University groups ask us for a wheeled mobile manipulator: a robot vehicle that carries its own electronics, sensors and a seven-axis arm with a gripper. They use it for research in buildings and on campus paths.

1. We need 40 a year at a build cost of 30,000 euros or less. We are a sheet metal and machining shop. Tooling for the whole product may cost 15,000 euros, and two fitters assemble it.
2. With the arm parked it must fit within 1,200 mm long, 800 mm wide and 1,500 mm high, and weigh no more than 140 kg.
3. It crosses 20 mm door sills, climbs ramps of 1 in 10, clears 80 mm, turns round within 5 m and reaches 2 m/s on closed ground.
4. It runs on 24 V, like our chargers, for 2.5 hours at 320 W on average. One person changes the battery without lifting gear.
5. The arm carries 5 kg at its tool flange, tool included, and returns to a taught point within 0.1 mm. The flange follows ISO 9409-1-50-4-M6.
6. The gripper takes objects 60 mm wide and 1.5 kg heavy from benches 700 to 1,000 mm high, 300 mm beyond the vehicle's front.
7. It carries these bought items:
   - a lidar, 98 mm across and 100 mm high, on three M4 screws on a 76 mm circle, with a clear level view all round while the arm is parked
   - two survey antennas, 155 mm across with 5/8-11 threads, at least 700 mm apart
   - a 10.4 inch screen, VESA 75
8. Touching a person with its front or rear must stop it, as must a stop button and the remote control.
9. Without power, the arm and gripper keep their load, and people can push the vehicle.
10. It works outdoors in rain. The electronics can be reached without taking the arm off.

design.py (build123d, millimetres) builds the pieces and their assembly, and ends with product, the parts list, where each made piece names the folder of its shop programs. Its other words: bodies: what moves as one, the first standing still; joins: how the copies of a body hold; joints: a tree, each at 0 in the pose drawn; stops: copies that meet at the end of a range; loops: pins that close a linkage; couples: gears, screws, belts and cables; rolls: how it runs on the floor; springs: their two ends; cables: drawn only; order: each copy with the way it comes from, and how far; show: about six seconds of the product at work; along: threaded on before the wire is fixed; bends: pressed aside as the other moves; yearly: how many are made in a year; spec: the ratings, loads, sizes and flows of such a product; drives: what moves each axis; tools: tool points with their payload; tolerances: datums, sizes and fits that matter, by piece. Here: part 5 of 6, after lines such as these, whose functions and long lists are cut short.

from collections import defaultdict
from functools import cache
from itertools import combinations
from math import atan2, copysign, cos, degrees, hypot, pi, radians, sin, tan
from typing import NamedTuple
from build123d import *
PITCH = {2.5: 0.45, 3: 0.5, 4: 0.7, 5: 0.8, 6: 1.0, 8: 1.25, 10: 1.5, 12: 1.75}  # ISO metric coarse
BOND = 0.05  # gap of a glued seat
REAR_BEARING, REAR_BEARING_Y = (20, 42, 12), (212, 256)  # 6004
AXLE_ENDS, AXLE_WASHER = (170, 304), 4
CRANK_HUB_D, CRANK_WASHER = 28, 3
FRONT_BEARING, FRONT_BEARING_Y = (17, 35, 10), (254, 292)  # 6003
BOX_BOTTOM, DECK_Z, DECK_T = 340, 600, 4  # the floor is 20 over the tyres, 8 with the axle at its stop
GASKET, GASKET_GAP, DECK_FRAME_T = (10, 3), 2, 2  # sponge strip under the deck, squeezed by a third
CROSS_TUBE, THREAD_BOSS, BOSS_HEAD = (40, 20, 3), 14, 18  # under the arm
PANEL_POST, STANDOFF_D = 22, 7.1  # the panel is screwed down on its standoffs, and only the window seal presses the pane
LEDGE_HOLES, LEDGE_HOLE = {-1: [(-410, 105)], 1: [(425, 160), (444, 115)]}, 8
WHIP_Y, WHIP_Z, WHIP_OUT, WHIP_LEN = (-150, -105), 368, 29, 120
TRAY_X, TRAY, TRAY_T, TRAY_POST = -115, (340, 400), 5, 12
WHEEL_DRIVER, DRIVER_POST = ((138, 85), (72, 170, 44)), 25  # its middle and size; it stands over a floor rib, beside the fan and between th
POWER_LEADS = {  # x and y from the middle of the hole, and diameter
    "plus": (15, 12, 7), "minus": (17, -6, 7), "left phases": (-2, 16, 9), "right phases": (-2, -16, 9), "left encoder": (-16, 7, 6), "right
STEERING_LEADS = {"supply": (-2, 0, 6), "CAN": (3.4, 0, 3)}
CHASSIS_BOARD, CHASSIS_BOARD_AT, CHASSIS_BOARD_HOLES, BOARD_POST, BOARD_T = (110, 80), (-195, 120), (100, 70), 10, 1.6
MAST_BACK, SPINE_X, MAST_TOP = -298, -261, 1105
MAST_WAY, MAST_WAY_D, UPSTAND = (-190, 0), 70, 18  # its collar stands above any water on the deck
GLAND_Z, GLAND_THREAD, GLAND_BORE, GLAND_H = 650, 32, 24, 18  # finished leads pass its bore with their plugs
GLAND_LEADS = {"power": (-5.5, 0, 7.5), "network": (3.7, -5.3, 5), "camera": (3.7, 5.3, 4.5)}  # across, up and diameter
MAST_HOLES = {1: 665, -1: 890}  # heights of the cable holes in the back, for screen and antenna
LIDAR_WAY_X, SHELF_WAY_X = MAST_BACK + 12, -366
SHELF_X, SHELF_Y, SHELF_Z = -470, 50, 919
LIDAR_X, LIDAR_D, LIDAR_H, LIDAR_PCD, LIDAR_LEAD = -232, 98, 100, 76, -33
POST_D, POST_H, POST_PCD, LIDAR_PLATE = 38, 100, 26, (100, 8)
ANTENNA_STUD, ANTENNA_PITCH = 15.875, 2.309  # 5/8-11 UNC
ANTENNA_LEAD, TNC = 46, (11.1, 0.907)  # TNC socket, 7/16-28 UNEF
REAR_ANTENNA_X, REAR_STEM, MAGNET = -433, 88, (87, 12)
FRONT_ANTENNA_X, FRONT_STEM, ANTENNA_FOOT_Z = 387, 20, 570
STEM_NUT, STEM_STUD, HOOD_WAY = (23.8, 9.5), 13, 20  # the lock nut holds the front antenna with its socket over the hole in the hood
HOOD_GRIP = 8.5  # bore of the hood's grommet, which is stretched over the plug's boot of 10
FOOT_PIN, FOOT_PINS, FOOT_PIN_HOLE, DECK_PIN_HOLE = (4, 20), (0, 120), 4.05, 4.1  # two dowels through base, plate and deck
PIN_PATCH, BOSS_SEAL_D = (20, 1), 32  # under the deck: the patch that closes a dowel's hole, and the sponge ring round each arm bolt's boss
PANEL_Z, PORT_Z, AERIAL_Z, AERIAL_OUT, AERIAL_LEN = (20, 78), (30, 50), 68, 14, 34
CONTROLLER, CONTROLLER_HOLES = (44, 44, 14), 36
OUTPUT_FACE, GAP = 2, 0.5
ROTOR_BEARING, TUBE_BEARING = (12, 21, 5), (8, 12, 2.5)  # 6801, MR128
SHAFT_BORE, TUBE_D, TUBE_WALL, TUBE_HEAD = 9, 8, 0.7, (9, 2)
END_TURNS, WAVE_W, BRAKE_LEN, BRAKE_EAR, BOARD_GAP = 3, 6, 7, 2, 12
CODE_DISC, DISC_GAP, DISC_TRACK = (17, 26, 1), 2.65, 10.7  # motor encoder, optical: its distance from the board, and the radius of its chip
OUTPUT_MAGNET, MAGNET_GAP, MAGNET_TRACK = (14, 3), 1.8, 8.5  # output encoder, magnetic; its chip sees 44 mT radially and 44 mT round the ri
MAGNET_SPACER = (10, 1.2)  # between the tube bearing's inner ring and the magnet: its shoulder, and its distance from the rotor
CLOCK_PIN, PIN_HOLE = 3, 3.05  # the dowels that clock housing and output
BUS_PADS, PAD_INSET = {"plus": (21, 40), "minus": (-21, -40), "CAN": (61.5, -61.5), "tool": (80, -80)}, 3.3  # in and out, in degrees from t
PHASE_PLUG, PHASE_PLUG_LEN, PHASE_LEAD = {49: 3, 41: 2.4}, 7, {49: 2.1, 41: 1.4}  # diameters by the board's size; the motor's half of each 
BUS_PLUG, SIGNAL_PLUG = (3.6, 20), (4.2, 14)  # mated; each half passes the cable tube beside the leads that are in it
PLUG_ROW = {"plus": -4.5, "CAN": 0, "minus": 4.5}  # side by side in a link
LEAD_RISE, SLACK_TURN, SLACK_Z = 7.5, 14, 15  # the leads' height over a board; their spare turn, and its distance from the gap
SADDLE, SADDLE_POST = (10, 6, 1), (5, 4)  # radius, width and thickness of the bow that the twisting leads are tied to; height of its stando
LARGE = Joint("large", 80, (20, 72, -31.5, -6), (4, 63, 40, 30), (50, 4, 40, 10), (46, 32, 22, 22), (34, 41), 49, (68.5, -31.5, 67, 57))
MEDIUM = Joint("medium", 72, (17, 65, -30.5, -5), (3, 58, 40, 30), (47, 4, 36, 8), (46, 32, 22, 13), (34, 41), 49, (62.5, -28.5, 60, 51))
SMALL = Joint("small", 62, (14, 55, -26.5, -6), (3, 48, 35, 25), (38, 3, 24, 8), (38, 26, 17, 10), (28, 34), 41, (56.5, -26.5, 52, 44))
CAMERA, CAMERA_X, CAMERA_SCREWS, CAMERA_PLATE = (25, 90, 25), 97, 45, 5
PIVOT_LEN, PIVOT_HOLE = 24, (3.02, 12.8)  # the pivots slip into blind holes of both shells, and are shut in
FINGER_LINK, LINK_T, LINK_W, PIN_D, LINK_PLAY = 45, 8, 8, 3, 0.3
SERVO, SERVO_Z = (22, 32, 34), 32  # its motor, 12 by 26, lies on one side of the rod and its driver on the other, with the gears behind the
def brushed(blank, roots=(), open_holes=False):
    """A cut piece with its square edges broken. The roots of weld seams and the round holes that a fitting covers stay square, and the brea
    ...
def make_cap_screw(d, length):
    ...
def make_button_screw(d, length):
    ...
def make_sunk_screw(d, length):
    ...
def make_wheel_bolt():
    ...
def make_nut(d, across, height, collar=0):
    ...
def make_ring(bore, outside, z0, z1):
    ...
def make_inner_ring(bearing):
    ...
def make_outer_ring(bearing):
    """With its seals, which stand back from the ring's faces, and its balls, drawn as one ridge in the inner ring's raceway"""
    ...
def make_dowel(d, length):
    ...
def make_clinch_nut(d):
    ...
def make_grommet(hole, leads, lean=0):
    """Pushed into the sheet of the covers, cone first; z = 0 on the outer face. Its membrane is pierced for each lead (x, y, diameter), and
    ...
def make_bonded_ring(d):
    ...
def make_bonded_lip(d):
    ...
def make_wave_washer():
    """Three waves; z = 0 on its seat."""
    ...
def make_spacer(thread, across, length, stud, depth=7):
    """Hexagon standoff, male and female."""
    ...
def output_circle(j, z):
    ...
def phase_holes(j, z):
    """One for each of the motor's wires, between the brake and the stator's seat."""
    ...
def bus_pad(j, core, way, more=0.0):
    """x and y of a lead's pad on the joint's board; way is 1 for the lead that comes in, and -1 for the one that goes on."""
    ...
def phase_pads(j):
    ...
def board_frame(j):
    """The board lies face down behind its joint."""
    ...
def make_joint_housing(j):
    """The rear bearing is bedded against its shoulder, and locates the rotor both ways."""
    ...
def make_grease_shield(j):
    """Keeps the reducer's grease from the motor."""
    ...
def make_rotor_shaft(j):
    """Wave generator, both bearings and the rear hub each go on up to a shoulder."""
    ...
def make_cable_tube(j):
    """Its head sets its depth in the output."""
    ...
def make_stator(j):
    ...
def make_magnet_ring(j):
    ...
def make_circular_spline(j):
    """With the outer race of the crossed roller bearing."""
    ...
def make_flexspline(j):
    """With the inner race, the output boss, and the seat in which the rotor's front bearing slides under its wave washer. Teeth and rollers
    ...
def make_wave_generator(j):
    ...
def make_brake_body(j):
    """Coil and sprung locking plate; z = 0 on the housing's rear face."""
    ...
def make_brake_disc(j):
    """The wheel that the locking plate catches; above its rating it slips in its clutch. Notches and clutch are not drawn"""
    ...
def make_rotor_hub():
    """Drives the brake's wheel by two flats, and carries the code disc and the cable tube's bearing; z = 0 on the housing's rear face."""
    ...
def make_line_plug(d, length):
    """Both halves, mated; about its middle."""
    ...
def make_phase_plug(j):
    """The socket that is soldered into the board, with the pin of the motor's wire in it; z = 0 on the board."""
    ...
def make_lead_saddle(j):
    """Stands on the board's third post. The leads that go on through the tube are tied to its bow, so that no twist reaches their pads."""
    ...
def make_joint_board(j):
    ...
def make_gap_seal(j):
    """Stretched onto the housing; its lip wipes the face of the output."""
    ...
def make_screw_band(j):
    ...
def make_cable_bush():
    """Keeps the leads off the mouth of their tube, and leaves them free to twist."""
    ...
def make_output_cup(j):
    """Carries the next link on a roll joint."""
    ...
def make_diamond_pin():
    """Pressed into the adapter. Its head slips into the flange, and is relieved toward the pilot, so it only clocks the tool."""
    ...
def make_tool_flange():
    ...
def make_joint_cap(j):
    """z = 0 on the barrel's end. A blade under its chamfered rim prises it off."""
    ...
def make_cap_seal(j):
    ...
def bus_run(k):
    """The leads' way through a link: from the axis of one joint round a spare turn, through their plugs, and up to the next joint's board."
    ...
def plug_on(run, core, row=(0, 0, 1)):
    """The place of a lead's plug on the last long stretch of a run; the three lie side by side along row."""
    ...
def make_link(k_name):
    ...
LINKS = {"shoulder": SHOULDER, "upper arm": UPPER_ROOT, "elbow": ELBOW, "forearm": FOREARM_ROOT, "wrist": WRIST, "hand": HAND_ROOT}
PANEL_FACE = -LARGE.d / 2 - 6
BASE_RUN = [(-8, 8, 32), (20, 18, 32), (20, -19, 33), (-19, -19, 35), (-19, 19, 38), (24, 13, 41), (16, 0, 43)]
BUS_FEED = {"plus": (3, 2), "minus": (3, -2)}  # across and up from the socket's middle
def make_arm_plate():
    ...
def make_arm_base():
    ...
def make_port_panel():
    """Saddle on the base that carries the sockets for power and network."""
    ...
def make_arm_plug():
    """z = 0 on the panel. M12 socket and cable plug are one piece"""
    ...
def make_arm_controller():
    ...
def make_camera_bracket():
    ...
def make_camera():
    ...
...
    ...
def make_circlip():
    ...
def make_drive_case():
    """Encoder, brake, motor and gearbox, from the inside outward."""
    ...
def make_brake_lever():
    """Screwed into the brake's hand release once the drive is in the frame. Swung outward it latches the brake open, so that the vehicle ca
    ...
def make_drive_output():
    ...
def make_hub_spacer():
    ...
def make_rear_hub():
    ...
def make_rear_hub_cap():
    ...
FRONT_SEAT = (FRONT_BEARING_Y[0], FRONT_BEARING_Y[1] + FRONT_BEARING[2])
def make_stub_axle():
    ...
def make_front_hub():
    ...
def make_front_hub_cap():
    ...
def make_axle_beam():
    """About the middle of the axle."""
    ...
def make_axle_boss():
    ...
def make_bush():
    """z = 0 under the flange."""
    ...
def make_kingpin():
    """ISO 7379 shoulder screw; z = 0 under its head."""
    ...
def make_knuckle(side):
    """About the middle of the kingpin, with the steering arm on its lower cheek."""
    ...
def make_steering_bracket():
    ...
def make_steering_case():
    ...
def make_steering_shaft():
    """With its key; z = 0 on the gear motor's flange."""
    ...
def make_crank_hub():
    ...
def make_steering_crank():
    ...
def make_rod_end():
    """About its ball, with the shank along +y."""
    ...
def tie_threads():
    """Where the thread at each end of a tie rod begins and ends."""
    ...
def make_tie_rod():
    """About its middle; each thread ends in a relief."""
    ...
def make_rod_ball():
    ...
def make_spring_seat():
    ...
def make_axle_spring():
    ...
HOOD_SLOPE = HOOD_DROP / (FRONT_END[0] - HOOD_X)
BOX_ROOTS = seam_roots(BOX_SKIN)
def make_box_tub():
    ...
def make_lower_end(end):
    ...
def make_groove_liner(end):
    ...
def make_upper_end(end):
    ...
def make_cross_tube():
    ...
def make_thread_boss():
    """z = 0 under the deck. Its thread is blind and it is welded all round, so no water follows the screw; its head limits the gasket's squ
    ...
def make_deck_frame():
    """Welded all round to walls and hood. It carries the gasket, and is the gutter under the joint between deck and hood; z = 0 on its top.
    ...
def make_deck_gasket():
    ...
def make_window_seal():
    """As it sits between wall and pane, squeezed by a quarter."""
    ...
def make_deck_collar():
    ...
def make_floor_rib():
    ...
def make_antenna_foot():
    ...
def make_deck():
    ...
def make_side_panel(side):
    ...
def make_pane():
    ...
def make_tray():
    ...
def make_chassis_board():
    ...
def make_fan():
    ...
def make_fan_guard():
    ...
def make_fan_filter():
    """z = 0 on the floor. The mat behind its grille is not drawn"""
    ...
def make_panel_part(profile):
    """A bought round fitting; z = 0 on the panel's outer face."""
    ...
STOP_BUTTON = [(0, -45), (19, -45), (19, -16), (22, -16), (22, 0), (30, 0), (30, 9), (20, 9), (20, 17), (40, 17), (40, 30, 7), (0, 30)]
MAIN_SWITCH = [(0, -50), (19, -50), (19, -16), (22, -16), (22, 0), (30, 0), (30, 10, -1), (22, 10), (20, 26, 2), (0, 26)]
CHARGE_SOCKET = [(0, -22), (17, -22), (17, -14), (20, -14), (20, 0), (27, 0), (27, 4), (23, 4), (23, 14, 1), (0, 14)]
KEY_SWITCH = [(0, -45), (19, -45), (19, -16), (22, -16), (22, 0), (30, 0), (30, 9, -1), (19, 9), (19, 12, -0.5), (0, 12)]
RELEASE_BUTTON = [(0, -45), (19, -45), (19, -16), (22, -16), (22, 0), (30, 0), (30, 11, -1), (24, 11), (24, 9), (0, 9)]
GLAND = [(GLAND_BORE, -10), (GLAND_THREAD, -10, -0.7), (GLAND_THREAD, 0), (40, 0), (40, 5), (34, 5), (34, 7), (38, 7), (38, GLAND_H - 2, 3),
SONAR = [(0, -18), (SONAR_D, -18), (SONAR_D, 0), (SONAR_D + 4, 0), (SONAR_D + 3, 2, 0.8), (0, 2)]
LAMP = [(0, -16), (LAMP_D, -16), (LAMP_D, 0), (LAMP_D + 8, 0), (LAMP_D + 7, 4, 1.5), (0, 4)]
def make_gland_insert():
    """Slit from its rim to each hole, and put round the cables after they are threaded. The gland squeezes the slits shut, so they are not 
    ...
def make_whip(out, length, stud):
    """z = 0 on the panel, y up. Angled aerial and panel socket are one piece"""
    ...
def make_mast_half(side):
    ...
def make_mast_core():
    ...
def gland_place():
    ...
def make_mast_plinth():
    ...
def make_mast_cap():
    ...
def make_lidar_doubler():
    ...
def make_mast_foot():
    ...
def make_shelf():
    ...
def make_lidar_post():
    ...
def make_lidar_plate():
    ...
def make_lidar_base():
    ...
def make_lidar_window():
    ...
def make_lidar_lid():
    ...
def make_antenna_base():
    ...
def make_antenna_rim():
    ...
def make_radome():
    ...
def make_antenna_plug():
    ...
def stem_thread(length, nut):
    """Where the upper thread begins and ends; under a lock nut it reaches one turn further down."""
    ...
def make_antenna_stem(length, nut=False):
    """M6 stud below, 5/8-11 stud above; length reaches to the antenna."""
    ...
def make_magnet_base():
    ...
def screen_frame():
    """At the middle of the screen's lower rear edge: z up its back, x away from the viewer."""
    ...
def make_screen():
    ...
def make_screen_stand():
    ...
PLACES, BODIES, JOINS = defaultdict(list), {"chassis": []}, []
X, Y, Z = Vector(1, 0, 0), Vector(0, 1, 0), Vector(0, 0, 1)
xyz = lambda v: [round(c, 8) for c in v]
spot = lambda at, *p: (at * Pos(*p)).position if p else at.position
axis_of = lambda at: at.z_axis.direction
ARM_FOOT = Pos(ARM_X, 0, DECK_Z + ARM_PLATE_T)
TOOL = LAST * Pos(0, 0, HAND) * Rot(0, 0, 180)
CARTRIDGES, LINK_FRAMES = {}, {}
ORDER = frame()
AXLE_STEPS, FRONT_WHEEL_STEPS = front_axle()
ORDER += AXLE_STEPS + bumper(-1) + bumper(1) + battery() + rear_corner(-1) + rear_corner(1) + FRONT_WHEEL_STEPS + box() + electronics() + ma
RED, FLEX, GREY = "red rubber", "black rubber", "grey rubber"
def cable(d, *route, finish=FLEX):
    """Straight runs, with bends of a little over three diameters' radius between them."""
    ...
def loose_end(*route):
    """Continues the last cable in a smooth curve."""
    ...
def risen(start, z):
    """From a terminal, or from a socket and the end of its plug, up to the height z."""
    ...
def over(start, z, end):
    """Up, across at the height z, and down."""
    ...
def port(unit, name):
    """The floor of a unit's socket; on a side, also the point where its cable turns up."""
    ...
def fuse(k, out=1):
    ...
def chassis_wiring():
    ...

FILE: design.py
def mast_wiring():
    way = lambda u, v, z: (MAST_WAY[0] + u, MAST_WAY[1] + v, z)
    up = lambda start, z, u, v, top: [*risen(start, z), way(u, v, z), way(u, v, top)]
    lidar, socket_x = MAST_TOP + POST_H + LIDAR_PLATE[1], REAR_ANTENNA_X + ANTENNA_LEAD
    cable(6, *up(port("Computer", "lidar"), 530, -20, 0, 710), (LIDAR_WAY_X, 0, 1050), (LIDAR_WAY_X, 0, MAST_TOP + 10),
          (LIDAR_X + LIDAR_LEAD, 0, lidar - 25), (LIDAR_X + LIDAR_LEAD, 0, lidar))
    cable(5, *up(port("Computer", "screen"), 540, -12, 24, MAST_HOLES[1]), (MAST_BACK - 22, 24, MAST_HOLES[1]), (MAST_BACK - 22, 70, MAST_HOLES[1]), spot(screen_frame(), 0, 70, 62))
    cable(4, *up(port("RTK receiver", "rear antenna"), 550, -12, -22, 710), (MAST_BACK + 35, -24, MAST_HOLES[-1]), (MAST_BACK - 25, -24, MAST_HOLES[-1]), (SHELF_WAY_X, 0, MAST_HOLES[-1]), (SHELF_WAY_X, 0, SHELF_Z + 12),
          (socket_x, 0, SHELF_Z + 42), (socket_x, 0, SHELF_Z + MAGNET[1] + REAR_STEM - 38))
    cable(4, *over(port("RTK receiver", "front antenna"), 520, (FRONT_ANTENNA_X - ANTENNA_LEAD, 0, ANTENNA_FOOT_Z + FRONT_STEM - 38)))

    def through_gland(lead, start, z):
        u, v, d = GLAND_LEADS[lead]
        inside = spot(gland_place(), u, v, -45)
        cable(d, *up(start, z, 12 - 1.5 * v, 2.5 * u, inside.Z), inside, spot(gland_place(), u, v, GLAND_H + 1))

    def coil(d, r, plug_z):
        """Spare length lies on the deck in three turns."""
        turns = [Pos(13, -5, DECK_Z + 4 * d - k * d / 6.2) * Rot(0, 0, 40 - 45 * k) * Pos(r, 0, 0) for k in range(22)]
        tip = spot(ARM_FOOT, PANEL_FACE - 44, 0, plug_z)
        return [spot(at) for at in turns] + [(-14, r - 24, DECK_Z + 12), (14, r - 32, (DECK_Z + tip.Z) / 2 + 6), tip - X * 22, tip]

    through_gland("power", fuse(3), 560)  # both poles and the stop wire
    loose_end((-10, 3, 655), (14, 28, 641), *coil(7.5, 47, PORT_Z[0]))
    through_gland("network", port("Router", "arm"), 555)
    loose_end((-8, 12, 647), (16, 26, 635), *coil(5, 39, PORT_Z[1]))
    through_gland("camera", port("Computer", "camera"), 545)
    # The camera's cable hangs in free loops, and with it fitted J7 is kept within half a turn each way. Its ties on the links are not drawn
    camera = lambda y: spot(TOOL, CAMERA_X, y, CAMERA_PLATE + CAMERA[2] / 2)
    loose_end((-17, 4, 678), (-29, 10, 712), (-24, 15, 737), (-2, 23, 741), (26, 32, 715), (89, 48, 684), (160, 66, 723), "shoulder", (184, 82, 823), (168, 88, 895),
              "upper arm", (122, 78, 923), (21, 70, 904), "elbow", (-67, 74, 900), (-122, 78, 917), (-140, 78, 955), (-114, 78, 992),
              "forearm", (-60, 72, 1017), (-16, 66, 1043), "wrist", (22, 70, 1079), (83, 74, 1157), (131, 74, 1184),
              "tool", (190, 74, 1155), (240, 88, 1108), camera(-CAMERA[1] / 2 - 30) + Vector(-10, 0, 7), camera(-CAMERA[1] / 2))


# The arm's bus is three loose leads without a jacket, 2.1 across, in tubes of 6.6. Each is tied to the saddle on its board, and at its plug to a self-adhesive mount
# in the next link; between the two it has 130 to 175 mm to take its joint's half turn: 2.5% of shear at most. The tool's thinner leads take a whole turn in 135 mm, which is 3%.
# Ties and mounts are not drawn
LEADS = {"plus": (RED, Vector(1, -1, 0)), "minus": (FLEX, Vector(0, 1, -1)), "CAN": (GREY, Vector(-1, 0, 1))}  # colour, and place in the bunch
BUS_LEAD, TOOL_LEAD = 2.1, 1.3


def arm_wiring():
    def pad(name, core, way, d=BUS_LEAD):
        """A lead's pad, and the point over it where the lead turns."""
        j, at, _, _ = CARTRIDGES[name]
        return [spot(at * board_frame(j), *bus_pad(j, core, way), BOARD_T + rise) for rise in (0, LEAD_RISE - BUS_LEAD + d)]

    def onward(name, core, run, d=BUS_LEAD):
        """From a joint's board over its saddle and through its tube, and on along a run."""
        _, at, on, moves = CARTRIDGES[name]
        start, turn = pad(name, core, -1, d)
        mouth = run[0] + axis_of(at) * (turn - run[0]).dot(axis_of(at))
        return [on, start, turn, mouth, moves, *run]

    def bunched(at, run, core, d=BUS_LEAD):
        return [spot(at, *(Vector(p) + LEADS[core][1] * 0.69 * d)) for p in run]

    def parted(at, run, core, row=Z):
        """A lead's way up to its plug, and on from it."""
        plug, length = at * plug_on(run, core, row), (SIGNAL_PLUG if core == "CAN" else BUS_PLUG)[1]
        reach = (Vector(run[-2]) - Vector(run[-3])).length
        before, after = ([spot(plug, 0, 0, z) for z in ends] for ends in ((-BUS_PLUG[1], -length / 2), (length / 2, reach - BUS_PLUG[1])))
        return bunched(at, run[:-3], core) + before, after + [spot(at, *(Vector(run[-1]) + row * PLUG_ROW[core]))]

    top, socket_back, names = 10 + CONTROLLER[2], PANEL_FACE + 13, list(CARTRIDGES)
    for d, z, points in ((4, PORT_Z[0], [(-13, -10, top - 4)]), (3, PORT_Z[1], [(-28, 0, 43), (-8, 0, top)]), (2, AERIAL_Z, [(-29, 3, 60), (-29, 6, 44), (-8, 10, top)])):
        cable(d, *[spot(ARM_FOOT, *p) for p in [(socket_back, 0, z), *points]])
    for core, (colour, _) in LEADS.items():
        before, after = parted(ARM_FOOT, BASE_RUN, core, -Y)
        if core in BUS_FEED:
            y, up = BUS_FEED[core]
            cable(BUS_LEAD, *[spot(ARM_FOOT, x, y, PORT_Z[0] + up) for x in (socket_back, 0)], *before[1:], finish=colour)
        else:
            cable(BUS_LEAD, spot(ARM_FOOT, *BASE_RUN[0][:2], top), *before, finish=colour)
        cable(BUS_LEAD, *after[:-1], *pad("J1", core, 1)[::-1], finish=colour)
        for name, following in zip(names, names[1:]):
            link = CARTRIDGES[name][3]
            before, after = parted(LINK_FRAMES[link], bus_run(LINKS[link]), core)
            cable(BUS_LEAD, *onward(name, core, before), finish=colour)
            cable(BUS_LEAD, link, *after, *pad(following, core, 1)[::-1], finish=colour)
        run, (near, far) = bunched(TOOL, TOOL_RUN, core, TOOL_LEAD), (spot(TOOL * TOOL_LEAD_PLUG, 0, 0, s * SIGNAL_PLUG[1] / 2) for s in (-1, 1))
        cable(TOOL_LEAD, *onward("J7", "tool" if core == "plus" else core, [*run[:4], spot(TOOL, *TOOL_RUN[4]), near], TOOL_LEAD), finish=colour)
        cable(TOOL_LEAD, "tool", far, spot(TOOL, *TOOL_RUN[5]), *run[6:], finish=colour)
    cable(3, "tool", *[spot(TOOL, *p) for p in ((-60.5, 0, 20), (-60.5, 0, 38.5), (-35, -40, 38.5), (-2.2, -40, 38.5), (-2.2, -SERVO[1] / 2, 38.5))])
    for j, at, on, _ in CARTRIDGES.values():
        for hole, (x, y) in zip(phase_holes(j, j.stack[0] - END_TURNS), phase_pads(j)):
            cable(PHASE_LEAD[j.board], on, spot(at * hole), spot(at * hole, 0, 0, j.rear - 1.5 - hole.position.Z), *[spot(at * board_frame(j), x, y, -PHASE_PLUG_LEN - z) for z in (1.5, 0)], finish=RED)
        rim = j.board / 2 - PAD_INSET
        cable(1.2, on, spot(at, j.brake[0] / 2, 0, j.rear - 2), spot(at, rim, 0, j.rear - 2.5), spot(at, rim, 0, j.board_z))


chassis_wiring()
mast_wiring()
arm_wiring()


# ================================================================ parts list
STEEL, SHEET, ALUMINIUM = "mild steel S235", "steel DC01", "aluminium 6061-T6"
BLACK, CHARCOAL, IVORY, WHITE, SILVER, ANODISED = "#0c0d0f paint", "#111318 paint", "#dedcd3 paint", "#ecedee paint", "aluminium", "black anodised"


def made(name, material, finish, **more):
    return {"folder": name.lower().replace(" ", "_"), "material": material, "finish": finish, **more}


def bought(name, finish=None, material=None, grams=None, **more):
    return {"bought": name, **({"finish": finish, "material": material, "grams": grams} if finish else {}), **more}


def screw(name, finish="blackened steel"):
    return {"bought": name, "finish": finish}


def male(d, z0, z1, pitch=None):
    return {"male": True, "d": d, "pitch": pitch or PITCH[d], "from": [0, 0, z1], "to": [0, 0, z0]}


def tapped_in(places, d, depth, pitch=None):
    return [{"male": False, "d": d, "pitch": pitch or PITCH[d], "from": xyz(spot(at)), "to": xyz(spot(at, 0, 0, -depth))} for at in places]


def copies(piece, part):
    return [at * part for at in PLACES[piece]]


if __name__ == "__main__":
    assembly = Compound(children=[
        *copies("Frame side", brushed(make_frame_side())),  # Frame side
        *copies("Bulkhead", make_bulkhead()),  # Bulkhead
        *copies("Belly plate", brushed(make_belly_plate(), open_holes=True)),  # Belly plate
        *copies("Tail plate", make_tail_plate()),  # Tail plate
        *copies("Pivot plate", make_pivot_plate()),  # Pivot plate
        *copies("Spring deck", make_spring_deck()),  # Spring deck
        *copies("Buffer plate", make_buffer_plate()),  # Buffer plate
        *copies("Bumper bracket", make_bumper_bracket()),  # Bumper bracket
        *copies("Axle beam", make_axle_beam()),  # Axle beam
        *copies("Axle boss", make_axle_boss()),  # Axle boss
        *copies("Steering bracket", make_steering_bracket()),  # Steering bracket
        *copies("Steering crank", make_steering_crank()),  # Steering crank
        *copies("Crank hub", make_crank_hub()),  # Crank hub
        *copies("Screen stand", make_screen_stand()),  # Screen stand
        *copies("Knuckle right", make_knuckle(-1)),  # Knuckle right
        *copies("Knuckle left", make_knuckle(1)),  # Knuckle left
        *copies("Stub axle", make_stub_axle()),  # Stub axle
        *copies("Tie rod", make_tie_rod()),  # Tie rod
        *copies("Battery door right", brushed(make_battery_door(-1))),  # Battery door right
        *copies("Side panel right", brushed(make_side_panel(-1))),  # Side panel right
        *copies("Mast half right", brushed(make_mast_half(-1))),  # Mast half right
        *copies("Battery door left", brushed(make_battery_door(1))),  # Battery door left
        *copies("Side panel left", brushed(make_side_panel(1))),  # Side panel left
        *copies("Mast half left", brushed(make_mast_half(1))),  # Mast half left
        *copies("Rail", make_rail()),  # Rail
        *copies("Bumper bar", make_bumper_bar()),  # Bumper bar
        *copies("Axle housing", make_axle_housing()),  # Axle housing
        *copies("Rear axle", make_rear_axle()),  # Rear axle
        *copies("Rear hub", make_rear_hub()),  # Rear hub
        *copies("Hub spacer", make_hub_spacer()),  # Hub spacer
        *copies("Rear hub cap", make_rear_hub_cap()),  # Rear hub cap
        *copies("Front hub", make_front_hub()),  # Front hub
        *copies("Front hub cap", make_front_hub_cap()),  # Front hub cap
        *copies("Bearing spacer", make_ring(FRONT_BEARING[0] + 1, 22, FRONT_SEAT[0] + FRONT_BEARING[2], FRONT_BEARING_Y[1])),  # Bearing spacer
        *copies("Spring seat", make_spring_seat()),  # Spring seat
        *copies("Axle spring", make_axle_spring()),  # Axle spring
        *copies("Box tub", brushed(make_box_tub(), BOX_ROOTS)),  # Box tub
        *copies("Rear lower end", brushed(make_lower_end(-1), BOX_ROOTS)),  # Rear lower end
        *copies("Front lower end", brushed(make_lower_end(1), BOX_ROOTS)),  # Front lower end
        *copies("Rear groove liner", brushed(make_groove_liner(-1), BOX_ROOTS)),  # Rear groove liner
        *copies("Front groove liner", brushed(make_groove_liner(1), BOX_ROOTS)),  # Front groove liner
        *copies("Rear upper end", brushed(make_upper_end(-1), BOX_ROOTS)),  # Rear upper end
        *copies("Hood", brushed(make_upper_end(1), BOX_ROOTS)),  # Hood
        *copies("Mast core", brushed(make_mast_core())),  # Mast core
        *copies("Mast plinth", brushed(make_mast_plinth())),  # Mast plinth
        *copies("Mast cap", make_mast_cap()),  # Mast cap
        *copies("Antenna shelf", make_shelf()),  # Antenna shelf
        *copies("Cross tube", make_cross_tube()),  # Cross tube
        *copies("Deck frame", make_deck_frame()),  # Deck frame
        *copies("Thread boss", make_thread_boss()),  # Thread boss
        *copies("Floor rib", make_floor_rib()),  # Floor rib
        *copies("Lidar doubler", make_lidar_doubler()),  # Lidar doubler
        *copies("Antenna foot", make_antenna_foot()),  # Antenna foot
        *copies("Mast foot", make_mast_foot()),  # Mast foot
        *copies("Deck", brushed(make_deck())),  # Deck
        *copies("Electronics tray", make_tray()),  # Electronics tray
        *copies("Light pane", make_pane()),  # Light pane
        *copies("Lidar post", make_lidar_post()),  # Lidar post
        *copies("Lidar plate", make_lidar_plate()),  # Lidar plate
        *copies("Antenna stem long", make_antenna_stem(REAR_STEM)),  # Antenna stem long
        *copies("Antenna stem short", make_antenna_stem(FRONT_STEM, True)),  # Antenna stem short
        *copies("Chassis board", make_chassis_board()),  # Chassis board
        *copies("Arm plate", make_arm_plate()),  # Arm plate
        *copies("Arm base", make_arm_base()),  # Arm base
        *copies("Port panel", make_port_panel()),  # Port panel
        *copies("Shoulder link", make_link("shoulder")),  # Shoulder link
        *copies("Upper arm link", make_link("upper arm")),  # Upper arm link
        *copies("Elbow link", make_link("elbow")),  # Elbow link
        *copies("Forearm link", make_link("forearm")),  # Forearm link
        *copies("Wrist link", make_link("wrist")),  # Wrist link
        *copies("Hand link", make_link("hand")),  # Hand link
        *copies("Joint housing large", make_joint_housing(LARGE)),  # Joint housing large
        *copies("Grease shield large", make_grease_shield(LARGE)),  # Grease shield large
        *copies("Rotor shaft large", make_rotor_shaft(LARGE)),  # Rotor shaft large
        *copies("Cable tube large", make_cable_tube(LARGE)),  # Cable tube large
        *copies("Output cup large", make_output_cup(LARGE)),  # Output cup large
        *copies("Joint cap large", make_joint_cap(LARGE)),  # Joint cap large
        *copies("Circular spline large", make_circular_spline(LARGE)),  # Circular spline large
        *copies("Flexspline large", make_flexspline(LARGE)),  # Flexspline large
        *copies("Wave generator large", make_wave_generator(LARGE)),  # Wave generator large
        *copies("Stator large", make_stator(LARGE)),  # Stator large
        *copies("Magnet ring large", make_magnet_ring(LARGE)),  # Magnet ring large
        *copies("Gap seal large", make_gap_seal(LARGE)),  # Gap seal large
        *copies("Cap O-ring large", make_cap_seal(LARGE)),  # Cap O-ring large
        *copies("Screw band large", make_screw_band(LARGE)),  # Screw band large
        *copies("Joint housing medium", make_joint_housing(MEDIUM)),  # Joint housing medium
        *copies("Grease shield medium", make_grease_shield(MEDIUM)),  # Grease shield medium
        *copies("Rotor shaft medium", make_rotor_shaft(MEDIUM)),  # Rotor shaft medium
        *copies("Cable tube medium", make_cable_tube(MEDIUM)),  # Cable tube medium
        *copies("Output cup medium", make_output_cup(MEDIUM)),  # Output cup medium
        *copies("Joint cap medium", make_joint_cap(MEDIUM)),  # Joint cap medium
        *copies("Circular spline medium", make_circular_spline(MEDIUM)),  # Circular spline medium
        *copies("Flexspline medium", make_flexspline(MEDIUM)),  # Flexspline medium
        *copies("Wave generator medium", make_wave_generator(MEDIUM)),  # Wave generator medium
        *copies("Stator medium", make_stator(MEDIUM)),  # Stator medium
        *copies("Magnet ring medium", make_magnet_ring(MEDIUM)),  # Magnet ring medium
        *copies("Gap seal medium", make_gap_seal(MEDIUM)),  # Gap seal medium
        *copies("Cap O-ring medium", make_cap_seal(MEDIUM)),  # Cap O-ring medium
        *copies("Screw band medium", make_screw_band(MEDIUM)),  # Screw band medium
        *copies("Joint housing small", make_joint_housing(SMALL)),  # Joint housing small
        *copies("Grease shield small", make_grease_shield(SMALL)),  # Grease shield small
        *copies("Rotor shaft small", make_rotor_shaft(SMALL)),  # Rotor shaft small
        *copies("Cable tube small", make_cable_tube(SMALL)),  # Cable tube small
        *copies("Output cup small", make_output_cup(SMALL)),  # Output cup small
        *copies("Joint cap small", make_joint_cap(SMALL)),  # Joint cap small
        *copies("Circular spline small", make_circular_spline(SMALL)),  # Circular spline small
        *copies("Flexspline small", make_flexspline(SMALL)),  # Flexspline small
        *copies("Wave generator small", make_wave_generator(SMALL)),  # Wave generator small
        *copies("Stator small", make_stator(SMALL)),  # Stator small
        *copies("Magnet ring small", make_magnet_ring(SMALL)),  # Magnet ring small
        *copies("Gap seal small", make_gap_seal(SMALL)),  # Gap seal small
        *copies("Cap O-ring small", make_cap_seal(SMALL)),  # Cap O-ring small
        *copies("Screw band small", make_screw_band(SMALL)),  # Screw band small
        *copies("Brake large", make_brake_body(LARGE)),  # Brake large
        *copies("Brake disc large", make_brake_disc(LARGE)),  # Brake disc large
        *copies("Joint board large", make_joint_board(LARGE)),  # Joint board large
        *copies("Lead saddle large", make_lead_saddle(LARGE)),  # Lead saddle large
        *copies("Phase plug large", make_phase_plug(LARGE)),  # Phase plug large
        *copies("Brake medium", make_brake_body(MEDIUM)),  # Brake medium
        *copies("Brake disc medium", make_brake_disc(MEDIUM)),  # Brake disc medium
        *copies("Brake small", make_brake_body(SMALL)),  # Brake small
        *copies("Brake disc small", make_brake_disc(SMALL)),  # Brake disc small
        *copies("Joint board small", make_joint_board(SMALL)),  # Joint board small
        *copies("Lead saddle small", make_lead_saddle(SMALL)),  # Lead saddle small
        *copies("Phase plug small", make_phase_plug(SMALL)),  # Phase plug small
        *copies("Cable bush", make_cable_bush()),  # Cable bush
        *copies("Bus plug", make_line_plug(*BUS_PLUG)),  # Bus plug
        *copies("Signal plug", make_line_plug(*SIGNAL_PLUG)),  # Signal plug
        *copies("Rotor hub", make_rotor_hub()),  # Rotor hub
        *copies("Code disc", make_ring(*CODE_DISC[:2], 0, CODE_DISC[2])),  # Code disc
        *copies("Output encoder ring", make_ring(TUBE_D + BOND, OUTPUT_MAGNET[0], 0, OUTPUT_MAGNET[1])),  # Output encoder ring
        *copies("Magnet spacer", make_ring(TUBE_D + BOND, MAGNET_SPACER[0], 0, MAGNET_SPACER[1])),  # Magnet spacer
        *copies("Wave washer", make_wave_washer()),  # Wave washer
        *copies("Bearing 6801 inner ring", make_inner_ring(ROTOR_BEARING)),  # Bearing 6801 inner ring
        *copies("Bearing 6801 outer ring", make_outer_ring(ROTOR_BEARING)),  # Bearing 6801 outer ring
        *copies("Bearing 6003 inner ring", make_inner_ring(FRONT_BEARING)),  # Bearing 6003 inner ring
        *copies("Bearing 6003 outer ring", make_outer_ring(FRONT_BEARING)),  # Bearing 6003 outer ring
        *copies("Bearing 6004 inner ring", make_inner_ring(REAR_BEARING)),  # Bearing 6004 inner ring
        *copies("Bearing 6004 outer ring", make_outer_ring(REAR_BEARING)),  # Bearing 6004 outer ring
        *copies("Bearing MR128 inner ring", make_inner_ring(TUBE_BEARING)),  # Bearing MR128 inner ring
        *copies("Bearing MR128 outer ring", make_outer_ring(TUBE_BEARING)),  # Bearing MR128 outer ring
        *copies("Tool flange", make_tool_flange()),  # Tool flange
        *copies("Camera bracket", make_camera_bracket()),  # Camera bracket
        *copies("Gripper adapter", make_gripper_adapter()),  # Gripper adapter
        *copies("Gripper shell", make_gripper_shell()),  # Gripper shell
        *copies("Finger crank", make_finger_crank()),  # Finger crank
        *copies("Finger link", make_finger_link()),  # Finger link
        *copies("Finger", make_finger()),  # Finger
        *copies("Crosshead", make_crosshead()),  # Crosshead
        *copies("Finger pad", make_finger_pad()),  # Finger pad
        *copies("Linear servo", make_servo_case()),  # Linear servo
        *copies("Linear servo rod", make_servo_rod()),  # Linear servo rod
        *copies("Depth camera", make_camera()),  # Depth camera
        *copies("Tool plug", make_tool_plug()),  # Tool plug
        *copies("Arm power plug", make_arm_plug()),  # Arm power plug
        *copies("Arm network plug", make_arm_plug()),  # Arm network plug
        *copies("Arm aerial", make_whip(AERIAL_OUT, AERIAL_LEN, 13)),  # Arm aerial
        *copies("Whip aerial", make_whip(WHIP_OUT, WHIP_LEN, 9)),  # Whip aerial
        *copies("Arm controller", make_arm_controller()),  # Arm controller
        *copies("Tyre", make_tyre()),  # Tyre
        *copies("Rim", make_rim()),  # Rim
        *copies("Wheel gear motor", make_drive_case()),  # Wheel gear motor
        *copies("Wheel gear motor output", make_drive_output()),  # Wheel gear motor output
        *copies("Brake lever", make_brake_lever()),  # Brake lever
        *copies("Steering gear motor", make_steering_case()),  # Steering gear motor
        *copies("Steering gear motor shaft", make_steering_shaft()),  # Steering gear motor shaft
        *copies("Rod end", make_rod_end()),  # Rod end
        *copies("Rod end ball", make_rod_ball()),  # Rod end ball
        *copies("Flanged bush", make_bush()),  # Flanged bush
        *copies("Shoulder screw", make_kingpin()),  # Shoulder screw
        *copies("Circlip", make_circlip()),  # Circlip
        *copies("Parallel key", make_key()),  # Parallel key
        *copies("Safety edge", make_safety_edge()),  # Safety edge
        *copies("Bumper cap", make_bumper_cap()),  # Bumper cap
        *copies("Battery", make_battery()),  # Battery
        *copies("Battery plug", make_battery_plug()),  # Battery plug
        *copies("Edge trim", make_edge_trim()),  # Edge trim
        *copies("Door pad", make_door_pad()),  # Door pad
        *copies("Rubber buffer", make_buffer()),  # Rubber buffer
        *copies("Deck gasket", make_deck_gasket()),  # Deck gasket
        *copies("Boss seal", make_ring(BOSS_HEAD, BOSS_SEAL_D, 0, GASKET[1])),  # Boss seal
        *copies("Sealing patch", make_ring(0, PIN_PATCH[0], 0, PIN_PATCH[1])),  # Sealing patch
        *copies("Bonded seal M5 ring", make_bonded_ring(5)),  # Bonded seal M5 ring
        *copies("Bonded seal M5 lip", make_bonded_lip(5)),  # Bonded seal M5 lip
        *copies("Bonded seal M6 ring", make_bonded_ring(6)),  # Bonded seal M6 ring
        *copies("Bonded seal M6 lip", make_bonded_lip(6)),  # Bonded seal M6 lip
        *copies("Window seal", make_window_seal()),  # Window seal
        *copies("Deck collar", make_deck_collar()),  # Deck collar
        *copies("Blind grommet", make_grommet(LEDGE_HOLE, [])),  # Blind grommet
        *copies("Wheel driver", make_unit("Wheel driver", 5)),  # Wheel driver
        *copies("Computer", make_unit("Computer", 14)),  # Computer
        *copies("Router", make_unit("Router")),  # Router
        *copies("RTK receiver", make_unit("RTK receiver")),  # RTK receiver
        *copies("Remote receiver", make_unit("Remote receiver")),  # Remote receiver
        *copies("Inertial unit", make_unit("Inertial unit")),  # Inertial unit
        *copies("Converter", make_unit("Converter", 10)),  # Converter
        *copies("Main contactor", make_unit("Main contactor")),  # Main contactor
        *copies("Rail contactor", make_unit("Rail contactor")),  # Rail contactor
        *copies("Precharge resistor", make_unit("Precharge resistor", 3)),  # Precharge resistor
        *copies("Precharge relay", make_unit("Precharge relay")),  # Precharge relay
        *copies("Brake resistor", make_unit("Brake resistor", 5)),  # Brake resistor
        *copies("Safety controller", make_unit("Safety controller")),  # Safety controller
        *copies("Fuse holder", make_unit("Fuse holder")),  # Fuse holder
        *copies("Fuse block", make_unit("Fuse block")),  # Fuse block
        *copies("Fan", make_fan()),  # Fan
        *copies("Fan guard", make_fan_guard()),  # Fan guard
        *copies("Fan filter", make_fan_filter()),  # Fan filter

        *copies("Emergency stop button", make_panel_part(STOP_BUTTON)),  # Emergency stop button
        *copies("Main switch", make_panel_part(MAIN_SWITCH)),  # Main switch
        *copies("Speed key switch", make_panel_part(KEY_SWITCH)),  # Speed key switch
        *copies("Release button", make_panel_part(RELEASE_BUTTON)),  # Release button
        *copies("Charging socket", make_panel_part(CHARGE_SOCKET)),  # Charging socket
        *copies("Cable gland", make_panel_part(GLAND)),  # Cable gland
        *copies("Cable gland insert", make_gland_insert()),  # Cable gland insert
        *copies("Ultrasonic probe", make_panel_part(SONAR)),  # Ultrasonic probe
        *copies("Signal lamp", make_panel_part(LAMP)),  # Signal lamp
        *copies("Panel nut M32", make_nut(GLAND_THREAD, 41, 7)),  # Panel nut M32
        *copies("Panel nut M22", make_nut(22, 27, 5)),  # Panel nut M22
        *copies("Panel nut M20", make_nut(20, 24, 4)),  # Panel nut M20
        *copies("Panel nut M8", make_nut(8, 11, 2.5)),  # Panel nut M8
        *copies("Lidar base", make_lidar_base()),  # Lidar base
        *copies("Lidar window", make_lidar_window()),  # Lidar window
        *copies("Lidar lid", make_lidar_lid()),  # Lidar lid
        *copies("Antenna base", make_antenna_base()),  # Antenna base
        *copies("Antenna rim", make_antenna_rim()),  # Antenna rim
        *copies("Radome", make_radome()),  # Radome
        *copies("Antenna plug", make_antenna_plug()),  # Antenna plug
        *copies("Magnetic base", make_magnet_base()),  # Magnetic base
        *copies("Screen", make_screen()),  # Screen
        *copies("Grommet edge", make_grommet(8, [(0, 0, 3)])),  # Grommet edge
        *copies("Grommet lidar", make_grommet(12, [(0, 0, 6)])),  # Grommet lidar
        *copies("Grommet shelf", make_grommet(12, [(0, 0, 4)])),  # Grommet shelf
        *copies("Grommet screen", make_grommet(16, [(0, 0, 5)])),  # Grommet screen
        *copies("Grommet mast", make_grommet(16, [(0, 0, 4)])),  # Grommet mast
        *copies("Grommet steering", make_grommet(16, STEERING_LEADS.values())),  # Grommet steering
        *copies("Grommet power", make_grommet(56, POWER_LEADS.values())),  # Grommet power
        *copies("Grommet hood", make_grommet(HOOD_WAY, [(0, 0, HOOD_GRIP)], -degrees(atan2(HOOD_SLOPE, 1)))),  # Grommet hood
        *copies("Wheel bolt with thread lock", make_wheel_bolt()),  # Wheel bolt with thread lock
        *copies("Lock nut M10", make_nut(10, 16, 8.4, 3)),  # Lock nut M10
        *copies("Lock nut M12", make_nut(12, 18, 10.8, 3.6)),  # Lock nut M12
        *copies("Thin nut M6", make_nut(6, 10, 3)),  # Thin nut M6
        *copies("Antenna lock nut", make_nut(ANTENNA_STUD, *STEM_NUT)),  # Antenna lock nut
        *copies("Washer M12", make_ring(13, 24, 0, 2.5)),  # Washer M12
        *copies("Crank washer", make_ring(5.5, 22, 0, CRANK_WASHER)),  # Crank washer
        *copies("Axle washer", make_ring(8.4, 30, 0, AXLE_WASHER)),  # Axle washer
        *copies("Clinch nut M5", make_clinch_nut(5)),  # Clinch nut M5
        *copies("Clinch nut M6", make_clinch_nut(6)),  # Clinch nut M6
        *copies("Standoff M4x22", make_ring(4, STANDOFF_D, 0, PANEL_POST)),  # Standoff M4x22
        *copies("Standoff M4x25", make_ring(4, STANDOFF_D, 0, DRIVER_POST)),  # Standoff M4x25
        *copies("Standoff M4x12", make_ring(4, STANDOFF_D, 0, TRAY_POST)),  # Standoff M4x12
        *copies("Spacer M2.5x12", make_spacer(2.5, 4, BOARD_GAP, 7)),  # Spacer M2.5x12
        *copies("Spacer M2.5x5", make_spacer(2.5, 4, SADDLE_POST[0], 6, SADDLE_POST[1])),  # Spacer M2.5x5
        *copies("Spacer M3x10", make_spacer(3, 5.5, 10, 4)),  # Spacer M3x10
        *copies("Spacer M4x10", make_spacer(4, 7, 10, 6)),  # Spacer M4x10
        *copies("Dowel 3x8", make_dowel(CLOCK_PIN, 8)),  # Dowel 3x8
        *copies("Dowel 3x14", make_dowel(CLOCK_PIN, 14)),  # Dowel 3x14
        *copies("Dowel 3x16", make_dowel(PIN_D, 16)),  # Dowel 3x16
        *copies("Dowel 3x24", make_dowel(PIN_D, PIVOT_LEN)),  # Dowel 3x24
        *copies("Dowel 4x20", make_dowel(*FOOT_PIN)),  # Dowel 4x20
        *copies("Diamond pin", make_diamond_pin()),  # Diamond pin
        *copies("Button screw M3x10 with thread lock", make_button_screw(3, 10)),  # Button screw M3x10 with thread lock
        *copies("Button screw M4x6 with thread lock", make_button_screw(4, 6)),  # Button screw M4x6 with thread lock
        *copies("Button screw M4x8 with nylon patch", make_button_screw(4, 8)),  # Button screw M4x8 with nylon patch
        *copies("Button screw M4x10 with nylon patch", make_button_screw(4, 10)),  # Button screw M4x10 with nylon patch
        *copies("Button screw M4x10 with thread lock", make_button_screw(4, 10)),  # Button screw M4x10 with thread lock
        *copies("Button screw M4x16 with nylon patch", make_button_screw(4, 16)),  # Button screw M4x16 with nylon patch
        *copies("Button screw M5x8 with thread lock", make_button_screw(5, 8)),  # Button screw M5x8 with thread lock
        *copies("Button screw M5x12 with thread lock", make_button_screw(5, 12)),  # Button screw M5x12 with thread lock
        *copies("Button screw M6x12 with thread lock", make_button_screw(6, 12)),  # Button screw M6x12 with thread lock
        *copies("Button screw M6x25 with thread lock", make_button_screw(6, 25)),  # Button screw M6x25 with thread lock
        *copies("Cap screw M2.5x6 with thread lock", make_cap_screw(2.5, 6)),  # Cap screw M2.5x6 with thread lock
        *copies("Cap screw M2.5x4 with thread lock", make_cap_screw(2.5, 4)),  # Cap screw M2.5x4 with thread lock
        *copies("Cap screw M3x6 with thread lock", make_cap_screw(3, 6)),  # Cap screw M3x6 with thread lock
        *copies("Cap screw M3x8 with thread lock", make_cap_screw(3, 8)),  # Cap screw M3x8 with thread lock
        *copies("Cap screw M3x12 with thread lock", make_cap_screw(3, 12)),  # Cap screw M3x12 with thread lock
        *copies("Cap screw M3x25 with thread lock", make_cap_screw(3, 25)),  # Cap screw M3x25 with thread lock
        *copies("Cap screw M3x30 with thread lock", make_cap_screw(3, 30)),  # Cap screw M3x30 with thread lock
        *copies("Cap screw M3x35 with thread lock", make_cap_screw(3, 35)),  # Cap screw M3x35 with thread lock
        *copies("Cap screw M3x40 with thread lock", make_cap_screw(3, 40)),  # Cap screw M3x40 with thread lock
        *copies("Cap screw M4x8 with nylon patch", make_cap_screw(4, 8)),  # Cap screw M4x8 with nylon patch
        *copies("Cap screw M4x10 with thread lock", make_cap_screw(4, 10)),  # Cap screw M4x10 with thread lock
        *copies("Cap screw M4x12 with thread lock", make_cap_screw(4, 12)),  # Cap screw M4x12 with thread lock
        *copies("Cap screw M4x14 with thread lock", make_cap_screw(4, 14)),  # Cap screw M4x14 with thread lock
        *copies("Cap screw M4x30 with thread lock", make_cap_screw(4, 30)),  # Cap screw M4x30 with thread lock
        *copies("Cap screw M4x40 with thread lock", make_cap_screw(4, 40)),  # Cap screw M4x40 with thread lock
        *copies("Cap screw M6x16 with thread lock", make_cap_screw(6, 16)),  # Cap screw M6x16 with thread lock
        *copies("Cap screw M6x20 with thread lock", make_cap_screw(6, 20)),  # Cap screw M6x20 with thread lock
        *copies("Cap screw M6x70 with thread lock", make_cap_screw(6, 70)),  # Cap screw M6x70 with thread lock
        *copies("Cap screw M8x20 with thread lock", make_cap_screw(8, 20)),  # Cap screw M8x20 with thread lock
        *copies("Sunk screw M3x8 with thread lock", make_sunk_screw(3, 8)),  # Sunk screw M3x8 with thread lock
        *copies("Sunk screw M4x16 with thread lock", make_sunk_screw(4, 16)),  # Sunk screw M4x16 with thread lock
        *copies("Sunk screw M6x20 with thread lock", make_sunk_screw(6, 20)),  # Sunk screw M6x20 with thread lock
    ])

product = {
    "name": "Wheeled mobile manipulator robot with a seven-axis arm",
    "yearly": 40,
    "pieces": {
        "Frame side": made("Frame side", STEEL, BLACK),
        "Bulkhead": made("Bulkhead", STEEL, BLACK),
        "Belly plate": made("Belly plate", STEEL, BLACK),
        "Tail plate": made("Tail plate", STEEL, BLACK),
        "Pivot plate": made("Pivot plate", STEEL, BLACK),
        "Spring deck": made("Spring deck", STEEL, BLACK),
        "Buffer plate": made("Buffer plate", STEEL, BLACK),
        "Bumper bracket": made("Bumper bracket", STEEL, BLACK),
        "Axle beam": made("Axle beam", STEEL, BLACK),
        "Axle boss": made("Axle boss", STEEL, BLACK),
        "Steering bracket": made("Steering bracket", STEEL, BLACK),
        "Steering crank": made("Steering crank", STEEL, BLACK),
        "Crank hub": made("Crank hub", STEEL, BLACK),
        "Screen stand": made("Screen stand", STEEL, BLACK),
        "Knuckle right": made("Knuckle right", "structural steel S355", BLACK),
        "Knuckle left": made("Knuckle left", "structural steel S355", BLACK),
        "Stub axle": made("Stub axle", "structural steel S355", BLACK, threads=[male(12, FRONT_SEAT[1] + 2.5, FRONT_SEAT[1] + 19)]),
        "Tie rod": made("Tie rod", "steel C45", "zinc steel", threads=[male(6, *span) for span in tie_threads()]),
        "Battery door right": made("Battery door right", SHEET, CHARCOAL),
        "Side panel right": made("Side panel right", SHEET, CHARCOAL),
        "Mast half right": made("Mast half right", SHEET, IVORY),
        "Battery door left": made("Battery door left", SHEET, CHARCOAL),
        "Side panel left": made("Side panel left", SHEET, CHARCOAL),
        "Mast half left": made("Mast half left", SHEET, IVORY),
        "Rail": made("Rail", ALUMINIUM, SILVER),
        "Bumper bar": made("Bumper bar", ALUMINIUM, "dark grey paint"),
        "Axle housing": made("Axle housing", ALUMINIUM, ANODISED),
        "Rear axle": made("Rear axle", "steel C45", "steel"),
        "Rear hub": made("Rear hub", "steel C45", "zinc steel"),
        "Hub spacer": made("Hub spacer", STEEL, "zinc steel"),
        "Rear hub cap": made("Rear hub cap", ALUMINIUM, "#4a4d55 paint"),
        "Front hub": made("Front hub", ALUMINIUM, ANODISED),
        "Front hub cap": made("Front hub cap", ALUMINIUM, ANODISED),
        "Bearing spacer": made("Bearing spacer", STEEL, "steel"),
        "Spring seat": made("Spring seat", "acetal (POM)", "black plastic"),
        "Axle spring": made("Axle spring", "spring steel", BLACK),
        "Box tub": made("Box tub", SHEET, IVORY),
        "Rear lower end": made("Rear lower end", SHEET, IVORY),
        "Front lower end": made("Front lower end", SHEET, IVORY),
        "Rear groove liner": made("Rear groove liner", SHEET, IVORY),
        "Front groove liner": made("Front groove liner", SHEET, IVORY),
        "Rear upper end": made("Rear upper end", SHEET, IVORY),
        "Hood": made("Hood", SHEET, IVORY),
        "Mast core": made("Mast core", SHEET, IVORY),
        "Mast plinth": made("Mast plinth", SHEET, IVORY),
        "Mast cap": made("Mast cap", SHEET, IVORY),
        "Antenna shelf": made("Antenna shelf", SHEET, IVORY),
        "Cross tube": made("Cross tube", STEEL, IVORY),
        "Deck frame": made("Deck frame", SHEET, IVORY),
        "Thread boss": made("Thread boss", STEEL, IVORY),
        "Floor rib": made("Floor rib", STEEL, IVORY),
        "Lidar doubler": made("Lidar doubler", STEEL, IVORY),
        "Antenna foot": made("Antenna foot", STEEL, IVORY),
        "Mast foot": made("Mast foot", STEEL, IVORY),
        "Deck": made("Deck", "aluminium 5052-H32", IVORY),
        "Electronics tray": made("Electronics tray", "aluminium 5052-H32", SILVER),
        "Light pane": made("Light pane", "acrylic", "white plastic"),
        "Lidar post": made("Lidar post", ALUMINIUM, IVORY),
        "Lidar plate": made("Lidar plate", ALUMINIUM, IVORY),
        "Antenna stem long": made("Antenna stem long", "stainless steel 303", "stainless steel", threads=[male(6, -8, -1.8), male(ANTENNA_STUD, *stem_thread(REAR_STEM, False), ANTENNA_PITCH)]),
        "Antenna stem short": made("Antenna stem short", "stainless steel 303", "stainless steel", threads=[male(6, -8, -1.8), male(ANTENNA_STUD, *stem_thread(FRONT_STEM, True), ANTENNA_PITCH)]),
        "Chassis board": made("Chassis board", "FR4", "green plastic"),
        "Arm plate": made("Arm plate", ALUMINIUM, IVORY),
        "Arm base": made("Arm base", ALUMINIUM, WHITE),
        "Port panel": made("Port panel", "PA12", "dark grey plastic"),
        "Shoulder link": made("Shoulder link", "aluminium A356", WHITE),
        "Upper arm link": made("Upper arm link", "aluminium A356", WHITE),
        "Elbow link": made("Elbow link", "aluminium A356", WHITE),
        "Forearm link": made("Forearm link", "aluminium A356", WHITE),
        "Wrist link": made("Wrist link", "aluminium A356", WHITE),
        "Hand link": made("Hand link", "aluminium A356", WHITE),
        "Joint housing large": made("Joint housing large", ALUMINIUM, WHITE),
        "Grease shield large": made("Grease shield large", "aluminium 5052-H32", SILVER),
        "Rotor shaft large": made("Rotor shaft large", "alloy steel 42CrMo4", "steel"),
        "Cable tube large": made("Cable tube large", "stainless steel 304", "stainless steel"),
        "Output cup large": made("Output cup large", ALUMINIUM, WHITE),
        "Joint cap large": made("Joint cap large", ALUMINIUM, ANODISED),
        "Circular spline large": bought("strain wave reducer with crossed roller bearing, hollow high-torque cup set 20, 100 to 1, 52 N m", "grey steel", "alloy steel", 410),
        "Flexspline large": bought("strain wave reducer with crossed roller bearing, hollow high-torque cup set 20, 100 to 1, 52 N m", "steel", "alloy steel", 155, threads=tapped_in(output_circle(LARGE, OUTPUT_FACE), LARGE.output[1], 8)),
        "Wave generator large": bought("strain wave reducer with crossed roller bearing, hollow high-torque cup set 20, 100 to 1, 52 N m", "steel", "bearing steel", 55),
        "Stator large": bought("frameless torque motor 46 x 22, 24 V, 0.7 N m, wound for 0.056 N m/A", "copper", "laminated silicon steel, copper", 150),
        "Magnet ring large": bought("frameless torque motor 46 x 22, 24 V, 0.7 N m, wound for 0.056 N m/A", "nickel", "steel ring with neodymium magnets", 55),
        "Gap seal large": bought("axial lip seal 80 x 6, greased", "black rubber", "rubber NBR", 4),
        "Cap O-ring large": bought("O-ring 55 x 1", "black rubber", "rubber NBR", 0.2),
        "Screw band large": bought("rubber cover band 80 x 7", "black rubber", "silicone", 2),
        "Joint housing medium": made("Joint housing medium", ALUMINIUM, WHITE),
        "Grease shield medium": made("Grease shield medium", "aluminium 5052-H32", SILVER),
        "Rotor shaft medium": made("Rotor shaft medium", "alloy steel 42CrMo4", "steel"),
        "Cable tube medium": made("Cable tube medium", "stainless steel 304", "stainless steel"),
        "Output cup medium": made("Output cup medium", ALUMINIUM, WHITE),
        "Joint cap medium": made("Joint cap medium", ALUMINIUM, ANODISED),
        "Circular spline medium": bought("strain wave reducer with crossed roller bearing, hollow high-torque cup set 17, 100 to 1, 31 N m", "grey steel", "alloy steel", 300),
        "Flexspline medium": bought("strain wave reducer with crossed roller bearing, hollow high-torque cup set 17, 100 to 1, 31 N m", "steel", "alloy steel", 135, threads=tapped_in(output_circle(MEDIUM, OUTPUT_FACE), MEDIUM.output[1], 8)),
        "Wave generator medium": bought("strain wave reducer with crossed roller bearing, hollow high-torque cup set 17, 100 to 1, 31 N m", "steel", "bearing steel", 40),
        "Stator medium": bought("frameless torque motor 46 x 13, 24 V, 0.42 N m, wound for 0.045 N m/A", "copper", "laminated silicon steel, copper", 100),
        "Magnet ring medium": bought("frameless torque motor 46 x 13, 24 V, 0.42 N m, wound for 0.045 N m/A", "nickel", "steel ring with neodymium magnets", 33),
        "Gap seal medium": bought("axial lip seal 72 x 6, greased", "black rubber", "rubber NBR", 4),
        "Cap O-ring medium": bought("O-ring 49 x 1", "black rubber", "rubber NBR", 0.2),
        "Screw band medium": bought("rubber cover band 72 x 7", "black rubber", "silicone", 2),
        "Joint housing small": made("Joint housing small", ALUMINIUM, WHITE),
        "Grease shield small": made("Grease shield small", "aluminium 5052-H32", SILVER),
        "Rotor shaft small": made("Rotor shaft small", "alloy steel 42CrMo4", "steel"),
        "Cable tube small": made("Cable tube small", "stainless steel 304", "stainless steel"),
        "Output cup small": made("Output cup small", ALUMINIUM, WHITE),
        "Joint cap small": made("Joint cap small", ALUMINIUM, ANODISED),
        "Circular spline small": bought("strain wave reducer with crossed roller bearing, hollow high-torque cup set 14, 100 to 1, 10 N m", "grey steel", "alloy steel", 200),
        "Flexspline small": bought("strain wave reducer with crossed roller bearing, hollow high-torque cup set 14, 100 to 1, 10 N m", "steel", "alloy steel", 90, threads=tapped_in(output_circle(SMALL, OUTPUT_FACE), SMALL.output[1], 8)),
        "Wave generator small": bought("strain wave reducer with crossed roller bearing, hollow high-torque cup set 14, 100 to 1, 10 N m", "steel", "bearing steel", 26),
        "Stator small": bought("frameless torque motor 38 x 10, 24 V, 0.15 N m, wound for 0.045 N m/A", "copper", "laminated silicon steel, copper", 55),
        "Magnet ring small": bought("frameless torque motor 38 x 10, 24 V, 0.15 N m, wound for 0.045 N m/A", "nickel", "steel ring with neodymium magnets", 18),
        "Gap seal small": bought("axial lip seal 62 x 6, greased", "black rubber", "rubber NBR", 4),
        "Cap O-ring small": bought("O-ring 42 x 1", "black rubber", "rubber NBR", 0.2),
        "Screw band small": bought("rubber cover band 62 x 7", "black rubber", "silicone", 2),
        "Brake large": bought("spring-applied locking brake with notched wheel and slip clutch, 0.7 N m, 24 V, for a hub 14 across flats", "blackened steel", "steel", 40),
        "Brake disc large": bought("spring-applied locking brake with notched wheel and slip clutch, 0.7 N m, 24 V, for a hub 14 across flats", "steel", "steel", 5),
        "Joint board large": made("Joint board large", "FR4", "green plastic"),
        "Lead saddle large": made("Lead saddle large", "aluminium 5052-H32", SILVER),
        "Phase plug large": bought("gold contact 2 mm, board socket with pin for a wire, 20 A", "brass", "brass", 0.3),
        "Brake medium": bought("spring-applied locking brake with notched wheel and slip clutch, 0.45 N m, 24 V, for a hub 14 across flats", "blackened steel", "steel", 40),
        "Brake disc medium": bought("spring-applied locking brake with notched wheel and slip clutch, 0.45 N m, 24 V, for a hub 14 across flats", "steel", "steel", 5),
        "Brake small": bought("spring-applied locking brake with notched wheel and slip clutch, 0.22 N m, 24 V, for a hub 14 across flats", "blackened steel", "steel", 25),
        "Brake disc small": bought("spring-applied locking brake with notched wheel and slip clutch, 0.22 N m, 24 V, for a hub 14 across flats", "steel", "steel", 1.5),
        "Joint board small": made("Joint board small", "FR4", "green plastic"),
        "Lead saddle small": made("Lead saddle small", "aluminium 5052-H32", SILVER),
        "Phase plug small": bought("gold contact 1.5 mm, board socket with pin for a wire, 10 A", "brass", "brass", 0.2),
        "Cable bush": bought("split rubber cable grommet for a 17 mm bore", "black rubber", "rubber EPDM", 1),
        "Bus plug": bought("gold plug and socket 2 mm in insulating sleeves, one pole, 25 A", "black plastic", "brass", 0.8),
        "Signal plug": bought("keyed micro plug and socket, round, 4 poles, 3 A", "black plastic", "LCP", 0.5),
        "Rotor hub": made("Rotor hub", "stainless steel 303", "stainless steel"),
        "Code disc": bought("reflective code disc 26 x 17 x 1 for an optical encoder, absolute", "chrome", "glass", 1),
        "Output encoder ring": bought("encoder ring magnet 14 x 8 x 3, N38SH, magnetised across", "nickel", "neodymium magnet", 2.3),
        "Magnet spacer": bought("shim ring 8 x 10 x 1.2, brass", "brass", "brass", 0.3),
        "Wave washer": bought("wave spring washer for bearing 6801, 20.6 x 17.4 x 0.25, 2.6 free, 20 N at 1.5", "blackened steel", "spring steel", 0.2, flexible=True),
        "Bearing 6801 inner ring": bought("BEARING 6801"),
        "Bearing 6801 outer ring": bought("BEARING 6801"),
        "Bearing 6003 inner ring": bought("BEARING 6003"),
        "Bearing 6003 outer ring": bought("BEARING 6003"),
        "Bearing 6004 inner ring": bought("BEARING 6004"),
        "Bearing 6004 outer ring": bought("BEARING 6004"),
        "Bearing MR128 inner ring": bought("ball bearing MR128, 8 x 12 x 2.5", "steel", "bearing steel", 0.3),
        "Bearing MR128 outer ring": bought("ball bearing MR128, 8 x 12 x 2.5", "steel", "bearing steel", 0.5),
        "Tool flange": made("Tool flange", ALUMINIUM, SILVER),
        "Camera bracket": made("Camera bracket", ALUMINIUM, SILVER),
        "Gripper adapter": made("Gripper adapter", ALUMINIUM, SILVER),
        "Gripper shell": made("Gripper shell", ALUMINIUM, ANODISED),
        "Finger crank": made("Finger crank", "aluminium 7075-T6", ANODISED),
        "Finger link": made("Finger link", "aluminium 7075-T6", ANODISED),
        "Finger": made("Finger", ALUMINIUM, ANODISED),
        "Crosshead": made("Crosshead", "aluminium 7075-T6", ANODISED),
        "Finger pad": made("Finger pad", "rubber", "black rubber"),
